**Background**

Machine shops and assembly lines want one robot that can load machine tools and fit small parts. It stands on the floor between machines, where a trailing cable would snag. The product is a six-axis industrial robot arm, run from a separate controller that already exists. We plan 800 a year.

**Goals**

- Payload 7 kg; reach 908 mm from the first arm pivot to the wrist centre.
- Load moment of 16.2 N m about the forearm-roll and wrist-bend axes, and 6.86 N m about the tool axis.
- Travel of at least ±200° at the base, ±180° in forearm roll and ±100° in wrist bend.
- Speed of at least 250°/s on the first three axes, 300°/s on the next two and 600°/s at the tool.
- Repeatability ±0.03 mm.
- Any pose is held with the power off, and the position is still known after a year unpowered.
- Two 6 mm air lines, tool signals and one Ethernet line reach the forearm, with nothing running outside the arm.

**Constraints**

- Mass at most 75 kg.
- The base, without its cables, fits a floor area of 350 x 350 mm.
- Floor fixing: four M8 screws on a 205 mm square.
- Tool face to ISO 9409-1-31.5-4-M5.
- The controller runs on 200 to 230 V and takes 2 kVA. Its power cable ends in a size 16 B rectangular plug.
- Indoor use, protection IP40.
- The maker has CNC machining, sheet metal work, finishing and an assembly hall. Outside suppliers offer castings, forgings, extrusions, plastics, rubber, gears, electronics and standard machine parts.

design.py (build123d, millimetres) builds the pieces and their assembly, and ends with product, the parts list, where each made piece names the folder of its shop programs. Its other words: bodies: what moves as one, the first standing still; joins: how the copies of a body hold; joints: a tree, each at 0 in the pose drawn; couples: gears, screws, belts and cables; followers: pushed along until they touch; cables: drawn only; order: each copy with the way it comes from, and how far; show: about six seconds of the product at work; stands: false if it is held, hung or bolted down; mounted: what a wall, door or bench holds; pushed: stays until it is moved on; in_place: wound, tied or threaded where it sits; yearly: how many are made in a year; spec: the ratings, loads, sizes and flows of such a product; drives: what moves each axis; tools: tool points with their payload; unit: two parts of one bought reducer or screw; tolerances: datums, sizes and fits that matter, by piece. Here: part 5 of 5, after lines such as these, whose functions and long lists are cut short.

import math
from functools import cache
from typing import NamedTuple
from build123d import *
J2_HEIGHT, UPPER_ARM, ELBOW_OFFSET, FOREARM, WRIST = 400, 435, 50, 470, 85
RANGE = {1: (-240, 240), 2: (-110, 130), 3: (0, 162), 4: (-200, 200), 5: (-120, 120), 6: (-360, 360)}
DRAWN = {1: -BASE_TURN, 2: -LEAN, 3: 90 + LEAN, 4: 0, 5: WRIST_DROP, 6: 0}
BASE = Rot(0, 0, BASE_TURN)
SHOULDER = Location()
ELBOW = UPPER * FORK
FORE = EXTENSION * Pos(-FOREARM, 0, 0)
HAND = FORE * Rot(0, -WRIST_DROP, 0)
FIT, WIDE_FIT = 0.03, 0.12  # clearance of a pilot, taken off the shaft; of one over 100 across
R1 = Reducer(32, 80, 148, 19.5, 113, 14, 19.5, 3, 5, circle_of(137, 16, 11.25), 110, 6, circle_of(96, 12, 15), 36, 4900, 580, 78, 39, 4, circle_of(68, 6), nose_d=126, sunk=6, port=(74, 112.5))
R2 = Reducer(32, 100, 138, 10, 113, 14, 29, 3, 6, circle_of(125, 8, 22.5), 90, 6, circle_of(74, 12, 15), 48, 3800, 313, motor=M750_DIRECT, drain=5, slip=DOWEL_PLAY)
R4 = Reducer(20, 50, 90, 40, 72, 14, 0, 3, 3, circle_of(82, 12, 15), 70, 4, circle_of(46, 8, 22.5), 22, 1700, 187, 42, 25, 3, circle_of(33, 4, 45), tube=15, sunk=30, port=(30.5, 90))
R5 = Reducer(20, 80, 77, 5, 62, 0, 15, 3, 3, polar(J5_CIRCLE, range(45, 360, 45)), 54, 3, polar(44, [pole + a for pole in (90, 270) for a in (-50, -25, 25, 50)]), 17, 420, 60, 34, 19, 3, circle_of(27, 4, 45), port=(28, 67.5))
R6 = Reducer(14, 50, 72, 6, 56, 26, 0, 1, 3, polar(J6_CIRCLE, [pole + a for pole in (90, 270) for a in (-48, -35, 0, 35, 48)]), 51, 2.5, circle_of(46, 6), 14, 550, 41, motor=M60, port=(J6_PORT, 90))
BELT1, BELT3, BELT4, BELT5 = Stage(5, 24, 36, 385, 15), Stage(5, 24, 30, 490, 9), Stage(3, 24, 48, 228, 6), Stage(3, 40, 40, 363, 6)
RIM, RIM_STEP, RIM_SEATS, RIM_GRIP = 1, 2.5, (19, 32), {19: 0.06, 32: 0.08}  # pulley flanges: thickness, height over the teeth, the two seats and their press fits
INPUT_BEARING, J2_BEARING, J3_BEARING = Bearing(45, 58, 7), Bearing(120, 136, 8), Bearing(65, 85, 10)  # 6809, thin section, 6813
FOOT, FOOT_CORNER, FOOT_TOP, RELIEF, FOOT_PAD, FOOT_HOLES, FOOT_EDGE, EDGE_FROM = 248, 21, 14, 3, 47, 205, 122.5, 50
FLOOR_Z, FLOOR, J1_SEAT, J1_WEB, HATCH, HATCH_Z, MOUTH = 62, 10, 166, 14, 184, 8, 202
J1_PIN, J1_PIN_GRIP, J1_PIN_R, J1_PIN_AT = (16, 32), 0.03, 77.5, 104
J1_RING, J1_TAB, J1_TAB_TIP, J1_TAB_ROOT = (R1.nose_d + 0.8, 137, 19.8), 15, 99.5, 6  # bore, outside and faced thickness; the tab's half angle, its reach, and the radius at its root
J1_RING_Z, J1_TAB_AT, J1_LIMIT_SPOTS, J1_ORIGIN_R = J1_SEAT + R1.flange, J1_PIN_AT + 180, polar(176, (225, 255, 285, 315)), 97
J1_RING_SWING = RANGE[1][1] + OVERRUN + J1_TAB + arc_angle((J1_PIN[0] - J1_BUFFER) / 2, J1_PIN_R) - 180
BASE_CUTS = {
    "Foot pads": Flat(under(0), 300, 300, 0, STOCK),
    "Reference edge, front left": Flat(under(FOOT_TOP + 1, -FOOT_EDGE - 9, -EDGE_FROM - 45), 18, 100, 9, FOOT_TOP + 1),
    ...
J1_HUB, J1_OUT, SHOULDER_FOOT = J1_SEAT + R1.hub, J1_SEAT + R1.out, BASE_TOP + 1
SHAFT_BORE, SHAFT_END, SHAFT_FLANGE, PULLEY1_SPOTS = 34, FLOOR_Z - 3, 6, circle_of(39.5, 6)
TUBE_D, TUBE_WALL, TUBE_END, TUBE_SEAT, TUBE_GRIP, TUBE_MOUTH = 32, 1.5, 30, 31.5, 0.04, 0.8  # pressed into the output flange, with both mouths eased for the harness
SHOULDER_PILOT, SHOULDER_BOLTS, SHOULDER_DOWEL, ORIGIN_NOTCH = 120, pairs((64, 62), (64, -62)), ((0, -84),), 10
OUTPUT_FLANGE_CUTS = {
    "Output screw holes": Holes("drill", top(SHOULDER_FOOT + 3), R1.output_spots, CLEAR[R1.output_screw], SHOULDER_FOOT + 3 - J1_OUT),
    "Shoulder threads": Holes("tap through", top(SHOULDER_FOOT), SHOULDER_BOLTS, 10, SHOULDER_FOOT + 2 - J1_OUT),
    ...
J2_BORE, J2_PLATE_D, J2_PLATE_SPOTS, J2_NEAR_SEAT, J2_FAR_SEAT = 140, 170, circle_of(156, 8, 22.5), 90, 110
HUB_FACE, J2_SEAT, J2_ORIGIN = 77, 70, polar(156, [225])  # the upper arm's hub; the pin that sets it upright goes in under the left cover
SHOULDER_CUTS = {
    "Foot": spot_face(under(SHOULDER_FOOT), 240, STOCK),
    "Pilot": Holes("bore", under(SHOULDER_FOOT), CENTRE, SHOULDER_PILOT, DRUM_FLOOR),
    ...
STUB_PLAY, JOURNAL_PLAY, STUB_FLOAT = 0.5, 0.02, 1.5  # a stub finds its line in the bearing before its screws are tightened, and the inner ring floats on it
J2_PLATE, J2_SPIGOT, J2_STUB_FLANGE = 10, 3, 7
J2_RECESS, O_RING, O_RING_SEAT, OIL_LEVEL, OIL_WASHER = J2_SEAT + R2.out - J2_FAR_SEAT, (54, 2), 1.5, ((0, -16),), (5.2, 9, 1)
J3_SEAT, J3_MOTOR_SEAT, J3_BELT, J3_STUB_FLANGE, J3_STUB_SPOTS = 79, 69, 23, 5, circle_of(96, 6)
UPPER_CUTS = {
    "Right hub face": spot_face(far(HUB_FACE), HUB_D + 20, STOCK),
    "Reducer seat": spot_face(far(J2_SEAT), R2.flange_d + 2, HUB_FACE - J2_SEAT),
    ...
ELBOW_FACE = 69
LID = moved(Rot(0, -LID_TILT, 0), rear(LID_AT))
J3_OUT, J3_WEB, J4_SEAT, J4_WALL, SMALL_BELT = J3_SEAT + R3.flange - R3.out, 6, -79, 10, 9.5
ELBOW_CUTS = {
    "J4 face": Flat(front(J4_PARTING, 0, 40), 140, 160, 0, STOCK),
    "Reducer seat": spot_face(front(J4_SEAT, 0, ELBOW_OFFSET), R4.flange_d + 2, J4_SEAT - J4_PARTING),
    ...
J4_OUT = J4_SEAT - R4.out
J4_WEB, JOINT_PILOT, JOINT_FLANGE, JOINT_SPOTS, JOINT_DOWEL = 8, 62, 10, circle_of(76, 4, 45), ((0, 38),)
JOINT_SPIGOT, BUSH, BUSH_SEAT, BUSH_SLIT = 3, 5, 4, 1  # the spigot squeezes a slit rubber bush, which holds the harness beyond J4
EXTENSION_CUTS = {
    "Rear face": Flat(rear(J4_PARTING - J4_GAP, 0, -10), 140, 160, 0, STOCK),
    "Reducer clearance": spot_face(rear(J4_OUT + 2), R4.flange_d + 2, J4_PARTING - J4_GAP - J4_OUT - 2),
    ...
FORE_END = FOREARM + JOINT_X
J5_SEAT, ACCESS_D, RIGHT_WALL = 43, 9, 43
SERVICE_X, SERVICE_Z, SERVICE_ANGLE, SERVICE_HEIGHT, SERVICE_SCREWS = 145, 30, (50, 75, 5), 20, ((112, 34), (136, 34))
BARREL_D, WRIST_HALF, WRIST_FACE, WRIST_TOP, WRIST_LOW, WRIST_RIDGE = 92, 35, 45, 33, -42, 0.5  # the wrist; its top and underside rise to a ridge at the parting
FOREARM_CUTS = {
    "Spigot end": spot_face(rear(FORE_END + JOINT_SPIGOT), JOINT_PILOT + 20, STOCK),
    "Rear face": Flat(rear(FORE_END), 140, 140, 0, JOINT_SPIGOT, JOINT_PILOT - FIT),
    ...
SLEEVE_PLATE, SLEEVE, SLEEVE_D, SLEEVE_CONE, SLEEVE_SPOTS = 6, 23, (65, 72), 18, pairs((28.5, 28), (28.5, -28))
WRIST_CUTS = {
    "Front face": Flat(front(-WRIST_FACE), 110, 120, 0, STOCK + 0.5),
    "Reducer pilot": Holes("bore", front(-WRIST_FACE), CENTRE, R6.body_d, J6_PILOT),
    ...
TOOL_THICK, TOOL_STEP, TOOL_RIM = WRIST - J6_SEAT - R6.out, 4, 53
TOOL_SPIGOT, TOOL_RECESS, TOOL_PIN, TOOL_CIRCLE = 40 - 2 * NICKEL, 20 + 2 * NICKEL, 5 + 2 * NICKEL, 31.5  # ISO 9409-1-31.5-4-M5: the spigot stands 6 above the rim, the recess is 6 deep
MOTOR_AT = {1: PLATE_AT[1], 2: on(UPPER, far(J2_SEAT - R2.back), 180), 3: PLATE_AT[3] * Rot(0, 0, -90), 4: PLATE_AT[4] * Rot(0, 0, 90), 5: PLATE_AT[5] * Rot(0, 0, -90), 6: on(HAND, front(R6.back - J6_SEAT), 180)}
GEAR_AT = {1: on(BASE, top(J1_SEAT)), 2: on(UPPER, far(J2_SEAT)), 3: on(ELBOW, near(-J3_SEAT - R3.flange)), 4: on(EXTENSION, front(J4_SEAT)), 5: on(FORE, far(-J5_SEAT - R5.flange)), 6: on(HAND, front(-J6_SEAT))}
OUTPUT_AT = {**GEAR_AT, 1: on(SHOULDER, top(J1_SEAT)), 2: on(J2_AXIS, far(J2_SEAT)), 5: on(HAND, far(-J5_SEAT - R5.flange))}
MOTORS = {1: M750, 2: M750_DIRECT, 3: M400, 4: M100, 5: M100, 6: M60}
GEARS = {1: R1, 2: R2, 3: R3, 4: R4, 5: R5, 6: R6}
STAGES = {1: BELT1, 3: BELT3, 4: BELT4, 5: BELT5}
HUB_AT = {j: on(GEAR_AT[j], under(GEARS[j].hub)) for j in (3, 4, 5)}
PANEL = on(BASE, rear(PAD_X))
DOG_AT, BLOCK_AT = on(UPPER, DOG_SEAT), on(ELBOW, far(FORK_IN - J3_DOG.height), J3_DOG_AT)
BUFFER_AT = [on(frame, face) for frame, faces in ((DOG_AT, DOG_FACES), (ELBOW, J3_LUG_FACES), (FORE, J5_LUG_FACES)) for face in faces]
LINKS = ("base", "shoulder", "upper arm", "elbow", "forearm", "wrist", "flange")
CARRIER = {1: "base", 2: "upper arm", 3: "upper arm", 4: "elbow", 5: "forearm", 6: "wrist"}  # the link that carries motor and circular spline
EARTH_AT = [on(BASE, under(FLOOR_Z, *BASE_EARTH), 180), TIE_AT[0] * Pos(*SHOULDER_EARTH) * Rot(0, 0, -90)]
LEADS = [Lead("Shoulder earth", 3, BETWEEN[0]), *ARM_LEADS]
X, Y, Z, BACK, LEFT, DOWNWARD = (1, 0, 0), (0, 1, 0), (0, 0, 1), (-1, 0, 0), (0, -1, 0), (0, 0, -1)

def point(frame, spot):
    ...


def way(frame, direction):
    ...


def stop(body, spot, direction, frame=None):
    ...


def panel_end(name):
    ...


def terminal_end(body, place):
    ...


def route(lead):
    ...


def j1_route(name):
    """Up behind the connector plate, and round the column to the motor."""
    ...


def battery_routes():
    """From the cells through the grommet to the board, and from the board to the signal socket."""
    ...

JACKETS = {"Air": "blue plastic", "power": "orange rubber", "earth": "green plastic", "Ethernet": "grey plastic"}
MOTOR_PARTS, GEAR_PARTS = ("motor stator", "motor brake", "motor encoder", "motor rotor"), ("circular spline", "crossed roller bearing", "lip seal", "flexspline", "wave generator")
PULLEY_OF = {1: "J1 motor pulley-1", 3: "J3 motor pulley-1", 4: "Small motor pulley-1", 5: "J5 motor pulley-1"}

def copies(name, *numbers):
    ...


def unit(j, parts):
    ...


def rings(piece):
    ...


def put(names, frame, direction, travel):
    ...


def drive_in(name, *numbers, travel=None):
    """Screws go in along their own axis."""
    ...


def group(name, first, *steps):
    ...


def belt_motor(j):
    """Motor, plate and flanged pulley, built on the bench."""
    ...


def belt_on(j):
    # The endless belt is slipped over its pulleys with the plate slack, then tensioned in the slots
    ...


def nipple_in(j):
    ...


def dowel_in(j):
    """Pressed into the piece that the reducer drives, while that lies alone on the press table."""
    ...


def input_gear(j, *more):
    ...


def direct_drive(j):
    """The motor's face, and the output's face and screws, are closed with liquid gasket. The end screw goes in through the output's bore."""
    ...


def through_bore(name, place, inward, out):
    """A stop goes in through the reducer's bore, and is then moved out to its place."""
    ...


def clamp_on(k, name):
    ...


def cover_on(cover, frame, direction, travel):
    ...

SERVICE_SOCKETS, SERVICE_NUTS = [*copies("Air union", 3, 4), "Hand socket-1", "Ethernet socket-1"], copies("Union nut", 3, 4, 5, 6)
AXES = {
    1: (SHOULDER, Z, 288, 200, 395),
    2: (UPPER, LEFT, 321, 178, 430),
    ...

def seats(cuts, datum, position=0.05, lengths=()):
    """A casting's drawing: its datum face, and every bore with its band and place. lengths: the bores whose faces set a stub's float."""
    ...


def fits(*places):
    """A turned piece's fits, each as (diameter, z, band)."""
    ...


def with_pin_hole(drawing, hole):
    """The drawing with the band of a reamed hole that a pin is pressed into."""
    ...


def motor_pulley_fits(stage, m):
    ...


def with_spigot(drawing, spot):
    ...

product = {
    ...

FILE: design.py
    "joints": [
        *[{"name": f"J{j}", "type": "hinge", "on": LINKS[j - 1], "moves": LINKS[j], "at": point(OUTPUT_AT[j], (0, 0, GEARS[j].levels[3])), "axis": way(frame, direction), "range": [end - DRAWN[j] for end in RANGE[j]]}
          for j, (frame, direction, *_) in AXES.items()],
        *[{"name": f"J{j} input", "type": "hinge", "on": CARRIER[j], "moves": f"J{j} input", "at": point(GEAR_AT[j], (0, 0, GEARS[j].levels[0])), "axis": way(*AXES[j][:2])} for j in STAGES],
        *[{"name": f"J{j} rotor", "type": "hinge", "on": CARRIER[j], "moves": f"J{j} rotor", "at": point(MOTOR_AT[j], (0, 0, 0)), "axis": way(*AXES[j][:2])} for j in MOTORS],
        {"name": "J1 stop ring", "type": "hinge", "on": "base", "moves": "stop ring", "at": [0, 0, J1_RING_Z + J1_RING[2] / 2], "axis": list(Z), "range": [round(side * J1_RING_SWING, 2) for side in (-1, 1)]},
    ],
    "followers": [{"joint": "J1 stop ring", "between": ["J1 stop ring-1", "J1 stop pin-1"], "pushed": True}],
    "couples": [
        *[{"follows": f"J{j} input" if j in STAGES else f"J{j} rotor", "drive": f"J{j}", "ratio": g.ratio if j == 2 else -g.ratio, "between": unit(j, ["wave generator", "flexspline"]), "unit": True} for j, g in GEARS.items()],
        *[{"follows": f"J{j} rotor", "drive": f"J{j} input", "between": [PULLEY_OF[j], f"J{j} input pulley-1"], "belt": f"J{j} belt-1"} for j in STAGES],
    ],
    "drives": [{"joint": f"J{j}", "by": unit(j, ["motor stator", "motor rotor"]), "rated": rated, "peak": peak, "speed": speed, "brake": True} for j, (*_, speed, rated, peak) in AXES.items()],
    "tools": [{"on": "Tool flange-1", "at": point(HAND, (-WRIST, 0, 0)), "payload_kg": 7}],

    # Supply, all from the separate controller through the two sockets on the connector plate:
    #   200 V three-phase from six servo drives, by the power socket and one lead a motor: J1 and J2 4.8 A (17 A peak), J3 2.6 A (9 A), J4 to J6 0.8 A (2.8 A); each lead is screened and jacketed, and runs unbroken to its motor
    #   24 V from the controller's brake outputs, 0.4 A each, by a pair in the same leads; the stop circuit there cuts drives and brakes on two channels
    #   5 V, 0.2 A an encoder, with its serial pair, by the signal socket and one lead an encoder
    #   earth, from the power socket to a screw in the base, a screw in the shoulder, and by each power lead to its motor and the link that carries it
    #   3.6 V, 0.2 mA in all, from the cells through their diodes and a 100 mA fuse on the battery board to the signal socket, and on by the encoder leads
    #   24 V, 1 A for the hand's eight inputs and eight outputs, by the signal socket and the hand signal lead to the hand socket in the forearm
    #   air, 0.5 MPa, from the two unions by two hoses to the unions in the forearm
    #   one Ethernet line, from the signal socket to the Ethernet socket in the forearm
    # The greased sleeves round the lengths that twist in J1, J2 and J3, and the plugs on the leads' ends, are left undrawn
    "cables": [
        *[{"d": lead.d, "finish": next((finish for word, finish in JACKETS.items() if word in lead.name), "black rubber"), "through": route(lead)} for lead in LEADS],
        {"d": 3, "finish": JACKETS["earth"], "through": [panel_end("Base earth"), stop("base", (90, -18, 56), (-1, 0, 0.2)), terminal_end("base", EARTH_AT[0])]},
        {"d": 5, "finish": "orange rubber", "through": j1_route("J1 power")}, {"d": 4, "finish": "black rubber", "through": j1_route("J1 encoder")},
        *[{"d": 2, "finish": "red plastic", "through": points} for points in battery_routes()],
    ],
    # The harness has no step: its leads are drawn through each joint as that is built, with bare crimped contacts that are clicked into their plugs afterwards,
    # and it lies in its bush before the forearm goes on
    "order": [
        {"put": ["Base-1"]},
        put(copies("J1 buffer", 1, 2), BASE, Z, 45),
        group("J1 shaft", "J1 input shaft-1", put(rings("Input bearing"), BASE, DOWNWARD, 15)),
        group("J1 gear", unit(1, GEAR_PARTS), nipple_in(1), put("@J1 shaft", BASE, DOWNWARD, 20), drive_in("J1 hub screw", travel=95)),
        put("@J1 gear", BASE, Z, 180), drive_in("J1 reducer screw", travel=80), put("J1 stop ring-1", BASE, Z, 45),
        put("Input bearing holder-1", BASE, DOWNWARD, 80), drive_in("Holder screw", travel=80), put("J1 input pulley-1", BASE, DOWNWARD, 70), drive_in("J1 pulley screw", travel=75),
        *belt_motor(1), put("@J1 motor", BASE, Y, 120), *belt_on(1),
        group("J1 output", "J1 output flange-1", dowel_in(1), put("J1 cable tube-1", BASE, DOWNWARD, 30), put(["Dowel-1", "J1 stop pin-1"], BASE, Z, 40)),
        put("@J1 output", BASE, Z, 210), drive_in("J1 output screw"),
        put("Shoulder-1", BASE, Z, 30), drive_in("Shoulder bolt", travel=300), put("Deck plate-1", BASE, Z, 230), drive_in("Deck screw"),
        group("Arm", "Upper arm-1", put(rings("J2 support bearing"), SHOULDER, LEFT, 20)), put("@Arm", BASE, Z, 220), put("J2 stub-1", SHOULDER, LEFT, 70),  # the stub carries the arm, and stays loose until the reducer is tight
        group("J2 stop", "J2 stop dog-1", *[put(f"Buffer-{n}", BUFFER_AT[n - 1], Z, 10) for n in (1, 2)]), through_bore("@J2 stop", DOG_AT, 24, 67), drive_in("J2 dog screw", travel=70),
        group("J2 drive", unit(2, GEAR_PARTS), *direct_drive(2)), put("@J2 drive", SHOULDER, Y, 230), drive_in("J2 reducer screw", travel=75),
        group("J2 output", "J2 output plate-1", dowel_in(2), put("J2 O-ring-1", SHOULDER, LEFT, 15)),
        put("@J2 output", SHOULDER, Y, 50), drive_in("J2 output screw"), drive_in("J2 plate screw"), drive_in("J2 stub screw", travel=50),
        put(copies("Sealing washer", 1, 2), SHOULDER, Y, 25), drive_in("J2 oil plug", travel=25),
        group("Elbow", "Elbow block-1", dowel_in(3), put(copies("Buffer", 3, 4), ELBOW, Y, 20), put(rings("J3 support bearing"), ELBOW, LEFT, 20)), put("@Elbow", ELBOW, Z, 180),
        through_bore("J3 stop block-1", BLOCK_AT, 30, 55), drive_in("J3 stop screw", travel=45), put("Stop dowel-1", ELBOW, Y, 45),  # the screws are run in first, and tightened once the dowel has drawn the block into line
        input_gear(3), put("@J3 gear", ELBOW, Y, 65), drive_in("J3 reducer screw", travel=30), drive_in("J3 output screw", travel=160),
        put("J3 stub-1", ELBOW, LEFT, 45), drive_in("J3 stub screw", travel=30),
        *belt_motor(3), put("@J3 motor", ELBOW, Y, 170), *belt_on(3),
        input_gear(4), put("@J4 gear", ELBOW, BACK, 55), drive_in("J4 reducer screw", travel=60),
        *belt_motor(4), {"put": ["@J4 motor"], "path": [[3, 0, 0], [0, -3, 0], [160, 0, 0]]}, *belt_on(4),
        put("Harness sleeve-1", ELBOW, BACK, 105), {"put": ["Cable tie-1"], "in_place": "tied"},
        group("Extension", "Forearm extension-1", dowel_in(4), put("Dowel-2", ELBOW, BACK, 15)), put("@Extension", ELBOW, BACK, 45), drive_in("J4 output screw", travel=170), put("Harness bush-1", ELBOW, BACK, 15),
        put("Forearm-1", ELBOW, BACK, 20), drive_in("Forearm joint screw", travel=270), put(copies("Blanking plug", 1, 2, 3, 4), FORE, BACK, 15),
        group("Services", "Service bracket-1", put(SERVICE_SOCKETS, FORE, BACK, 20), put(SERVICE_NUTS, FORE, X, 15)),
        {"put": ["@Services"], "path": [[0, -2, 0], [0, 0, -SERVICE_Z], [0, 100, 0]]}, drive_in("Service bracket screw"),
        *[put(f"Buffer-{n}", BUFFER_AT[n - 1], Z, 15) for n in (5, 6)], input_gear(5, put("J5 lead tube-1", GEAR_AT[5], Z, 40)), put("@J5 gear", FORE, LEFT, 40), drive_in("J5 reducer screw"),
        group("Wrist", "Wrist housing-1", dowel_in(5)), put("@Wrist", FORE, Y, 25), drive_in("J5 output screw", travel=75),
        *belt_motor(5), put("@J5 motor", FORE, LEFT, 125), *belt_on(5), put(["Lead saddle-1", *copies("Guard spacer", 1, 2)], FORE, LEFT, 20), drive_in("Saddle screw", travel=25),
        put("Lead guard-1", FORE, LEFT, 15), drive_in("Guard screw"),
        group("J6 drive", unit(6, GEAR_PARTS), *direct_drive(6), put("J6 housing-1", HAND, X, 115), drive_in("J6 reducer screw")),  # the reducer's body centres the housing on the wrist
        put("@J6 drive", HAND, BACK, 115), drive_in("J6 housing screw", travel=40),
        group("Flange", "Tool flange-1", dowel_in(6)), put("@Flange", HAND, BACK, 15), drive_in("J6 output screw"), drive_in("Grease plug"),
        *clamp_on(1, "Shoulder"), *clamp_on(2, "Arm"),
        put("Earth terminal-1", BASE, DOWNWARD, 70), drive_in("Base earth screw", travel=75), put("Earth terminal-2", SHOULDER, LEFT, 25), drive_in("Shoulder earth screw", travel=25),
        put(copies("Spacer", 1, 2), BASE, DOWNWARD, 75), *clamp_on(3, "Base"), {"put": ["Wrist cable tie-1"], "in_place": "tied"},
        put("Wrist cover-1", FORE, Y, 15), drive_in("Wrist cover screw"),
        *cover_on("Left forearm cover-1", FORE, LEFT, 20), drive_in("Nose screw", travel=30), drive_in("Forearm cover screw", 1, 2, 3, 4, travel=25),
        put("Right forearm cover-1", FORE, Y, 20), drive_in("Forearm cover screw", 5, 6, 7, 8, travel=25),
        put("Top plate-1", FORE, Z, 10), drive_in("Top plate screw"), put("Top grommet-1", FORE, Z, 10), put("Bottom grommet-1", FORE, DOWNWARD, 15),
        put("Elbow cover-1", ELBOW, tuple(LID.z_dir), 60), drive_in("Elbow cover screw", travel=60),
        *cover_on("Arm cover-1", ELBOW, LEFT, 15), drive_in("Arm cover screw", 1, 2, 3, 4, 5, 6), *cover_on("Arm cover-2", ELBOW, Y, 15), drive_in("Arm cover screw", 7, 8, 9, 10, 11, 12),
        *cover_on("Shoulder cover-1", SHOULDER, LEFT, 60), drive_in("Shoulder cover screw", 1, 2), drive_in("Shoulder cover screw", 3),
        *cover_on("Shoulder cover-2", SHOULDER, Y, 60), drive_in("Shoulder cover screw", 4, 5), drive_in("Shoulder cover screw", 6),
        put("Motor cover-1", BASE, Y, 90), drive_in("Motor cover screw", travel=80),
        group("Panel", "Connector plate-1", put(copies("Standoff", 1, 2, 3, 4), PANEL, Z, 15), put(["Power socket-1", "Signal socket-1", "Cell holder-1"], PANEL, Z, 25), drive_in("Socket screw"), drive_in("Power socket screw", travel=35),
              put(copies("Air union", 1, 2), PANEL, Z, 20), put(copies("Union nut", 1, 2), PANEL, DOWNWARD, 20), put("Battery board-1", PANEL, DOWNWARD, 15), drive_in("Board screw"), put(copies("Backup cell", 1, 2, 3), PANEL, Z, 25), put("Lead grommet-1", PANEL, Z, 10)),
        put("@Panel", BASE, X, 30), drive_in("Connector plate screw"), drive_in("Pad screw"), put("Connector cover-1", BASE, X, 60), drive_in("Connector cover screw", travel=70),
        put("Bottom plate-1", BASE, DOWNWARD, 15), drive_in("Bottom plate screw"),
    ],
    "show": [
        {"move": {"J1": -35, "J2": 62, "J3": -8, "J4": 0, "J5": -3, "J6": 90}, "seconds": 1.3},
        {"move": {"J1": -35, "J2": 35, "J3": -5, "J4": 0, "J5": 21, "J6": 90}, "seconds": 0.6},
        {"move": {"J1": 85, "J2": 10, "J3": -35, "J4": 180, "J5": -95, "J6": -270}, "seconds": 1.7},
        {"move": {"J1": 85, "J2": 55, "J3": -70, "J4": 180, "J5": -54, "J6": -270}, "seconds": 0.9},
        {"move": {"J1": 0, "J2": 0, "J3": 0, "J4": 0, "J5": 0, "J6": 0}, "seconds": 1.6},
    ],
    "tolerances": {
        "Base": seats(BASE_CUTS, [FOOT_HOLES / 2 - 12, FOOT_HOLES / 2, 0]),
        "Shoulder": seats(SHOULDER_CUTS, [-80, 0, SHOULDER_FOOT], lengths=("Stub pilot", "Output plate pilot")),
        "Upper arm": seats(UPPER_CUTS, [R2.flange_d / 2 - 6, J2_SEAT, 0], 0.08, ("Support bearing seat", "J3 reducer pilot", "Stub pilot")),
        "Elbow block": seats(ELBOW_CUTS, [J4_SEAT, R4.flange_d / 2 - 4, ELBOW_OFFSET], lengths=("Output pilot", "Support bearing seat")),
        "Forearm extension": seats(EXTENSION_CUTS, [J4_OUT, 0, R4.output_d / 2 - 2]),
        "Forearm": with_spigot(seats(FOREARM_CUTS, [R5.body_d / 2 + 1.5, -J5_SEAT, 0]), [FORE_END + JOINT_SPIGOT / 2, (JOINT_PILOT - FIT) / 2, 0]),
        "Wrist housing": seats(WRIST_CUTS, [-WRIST_FACE, 0, -R6.body_d / 2 - 5]),
        "J1 input shaft": fits((INPUT_BEARING.bore + 0.01, FLOOR_Z + 3, "js6"), (R1.spigot, J1_HUB - 1.5, "H7")),
        "Input bearing holder": fits((INPUT_BEARING.outside + 0.02, FLOOR_Z + 3, "H7")),
        "J1 output flange": with_pin_hole(fits((R1.output_d, J1_OUT - 1, "H7"), (SHOULDER_PILOT - WIDE_FIT, SHOULDER_FOOT + 1.5, "h7"), (TUBE_SEAT, J1_OUT + 7, "H7")),
                                          OUTPUT_FLANGE_CUTS["Stop pin hole"]),
        "J1 stop ring": {"general": "ISO 2768-mK", "datums": [[J1_PIN_R, 0, 0]], "features": [{"at": [J1_PIN_R, 0, J1_RING[2]], "place": 0.1}]},
        "J1 cable tube": fits((TUBE_SEAT + TUBE_GRIP, J1_OUT + 7, "js6")),
        "J2 output plate": fits((R2.output_d, J2_RECESS - 1, "H7"), (J2_BORE - WIDE_FIT, -J2_SPIGOT / 2, "h7")),
        "J6 housing": fits((R6.body_d, SLEEVE / 2, "H7")),
        "J2 stub": fits((J2_BEARING.bore - JOURNAL_PLAY, HUB_FACE - J2_NEAR_SEAT - 3, "h7")), "J3 stub": fits((J3_BEARING.bore - JOURNAL_PLAY, ELBOW_FACE - J3_SEAT - 3, "h7")),
        **{PULLEY_OF[j][:-2]: motor_pulley_fits(stage, MOTORS[j]) for j, stage in STAGES.items()},
        "J1 input pulley": fits((INPUT_BEARING.bore + 2 * FIT, SHAFT_END + 1.2, "H7")),
        **{f"J{j} input pulley": fits((GEARS[j].spigot, 1.5, "H7")) for j in HUB_AT},
        "Large pulley flange": fits((BELT1.rim_seat, RIM / 2, "H7")), "Small pulley flange": fits((BELT4.rim_seat, RIM / 2, "H7")),
        "Tool flange": fits((TOOL_RECESS, TOOL_THICK - 3, "H7"), (TOOL_SPIGOT, TOOL_THICK - 2, "h8"), (R6.bore - FIT, -0.8, "h7")),
    },
    "stands": False,
    "mounted": ["Base-1"],
    # watts is the controller's 2 kVA
    "spec": {"grams": 67000, "volts": 230, "watts": 2000, "ip": 40,
             "loads": [{"joint": "J4", "newton_metres": 16.2}, {"joint": "J5", "newton_metres": 16.2}, {"joint": "J6", "newton_metres": 6.86}],
             "mates": [["Tool flange-1", f"PCD {TOOL_CIRCLE}"], ["Base-1", f"holes {FOOT_HOLES}"]]},
}
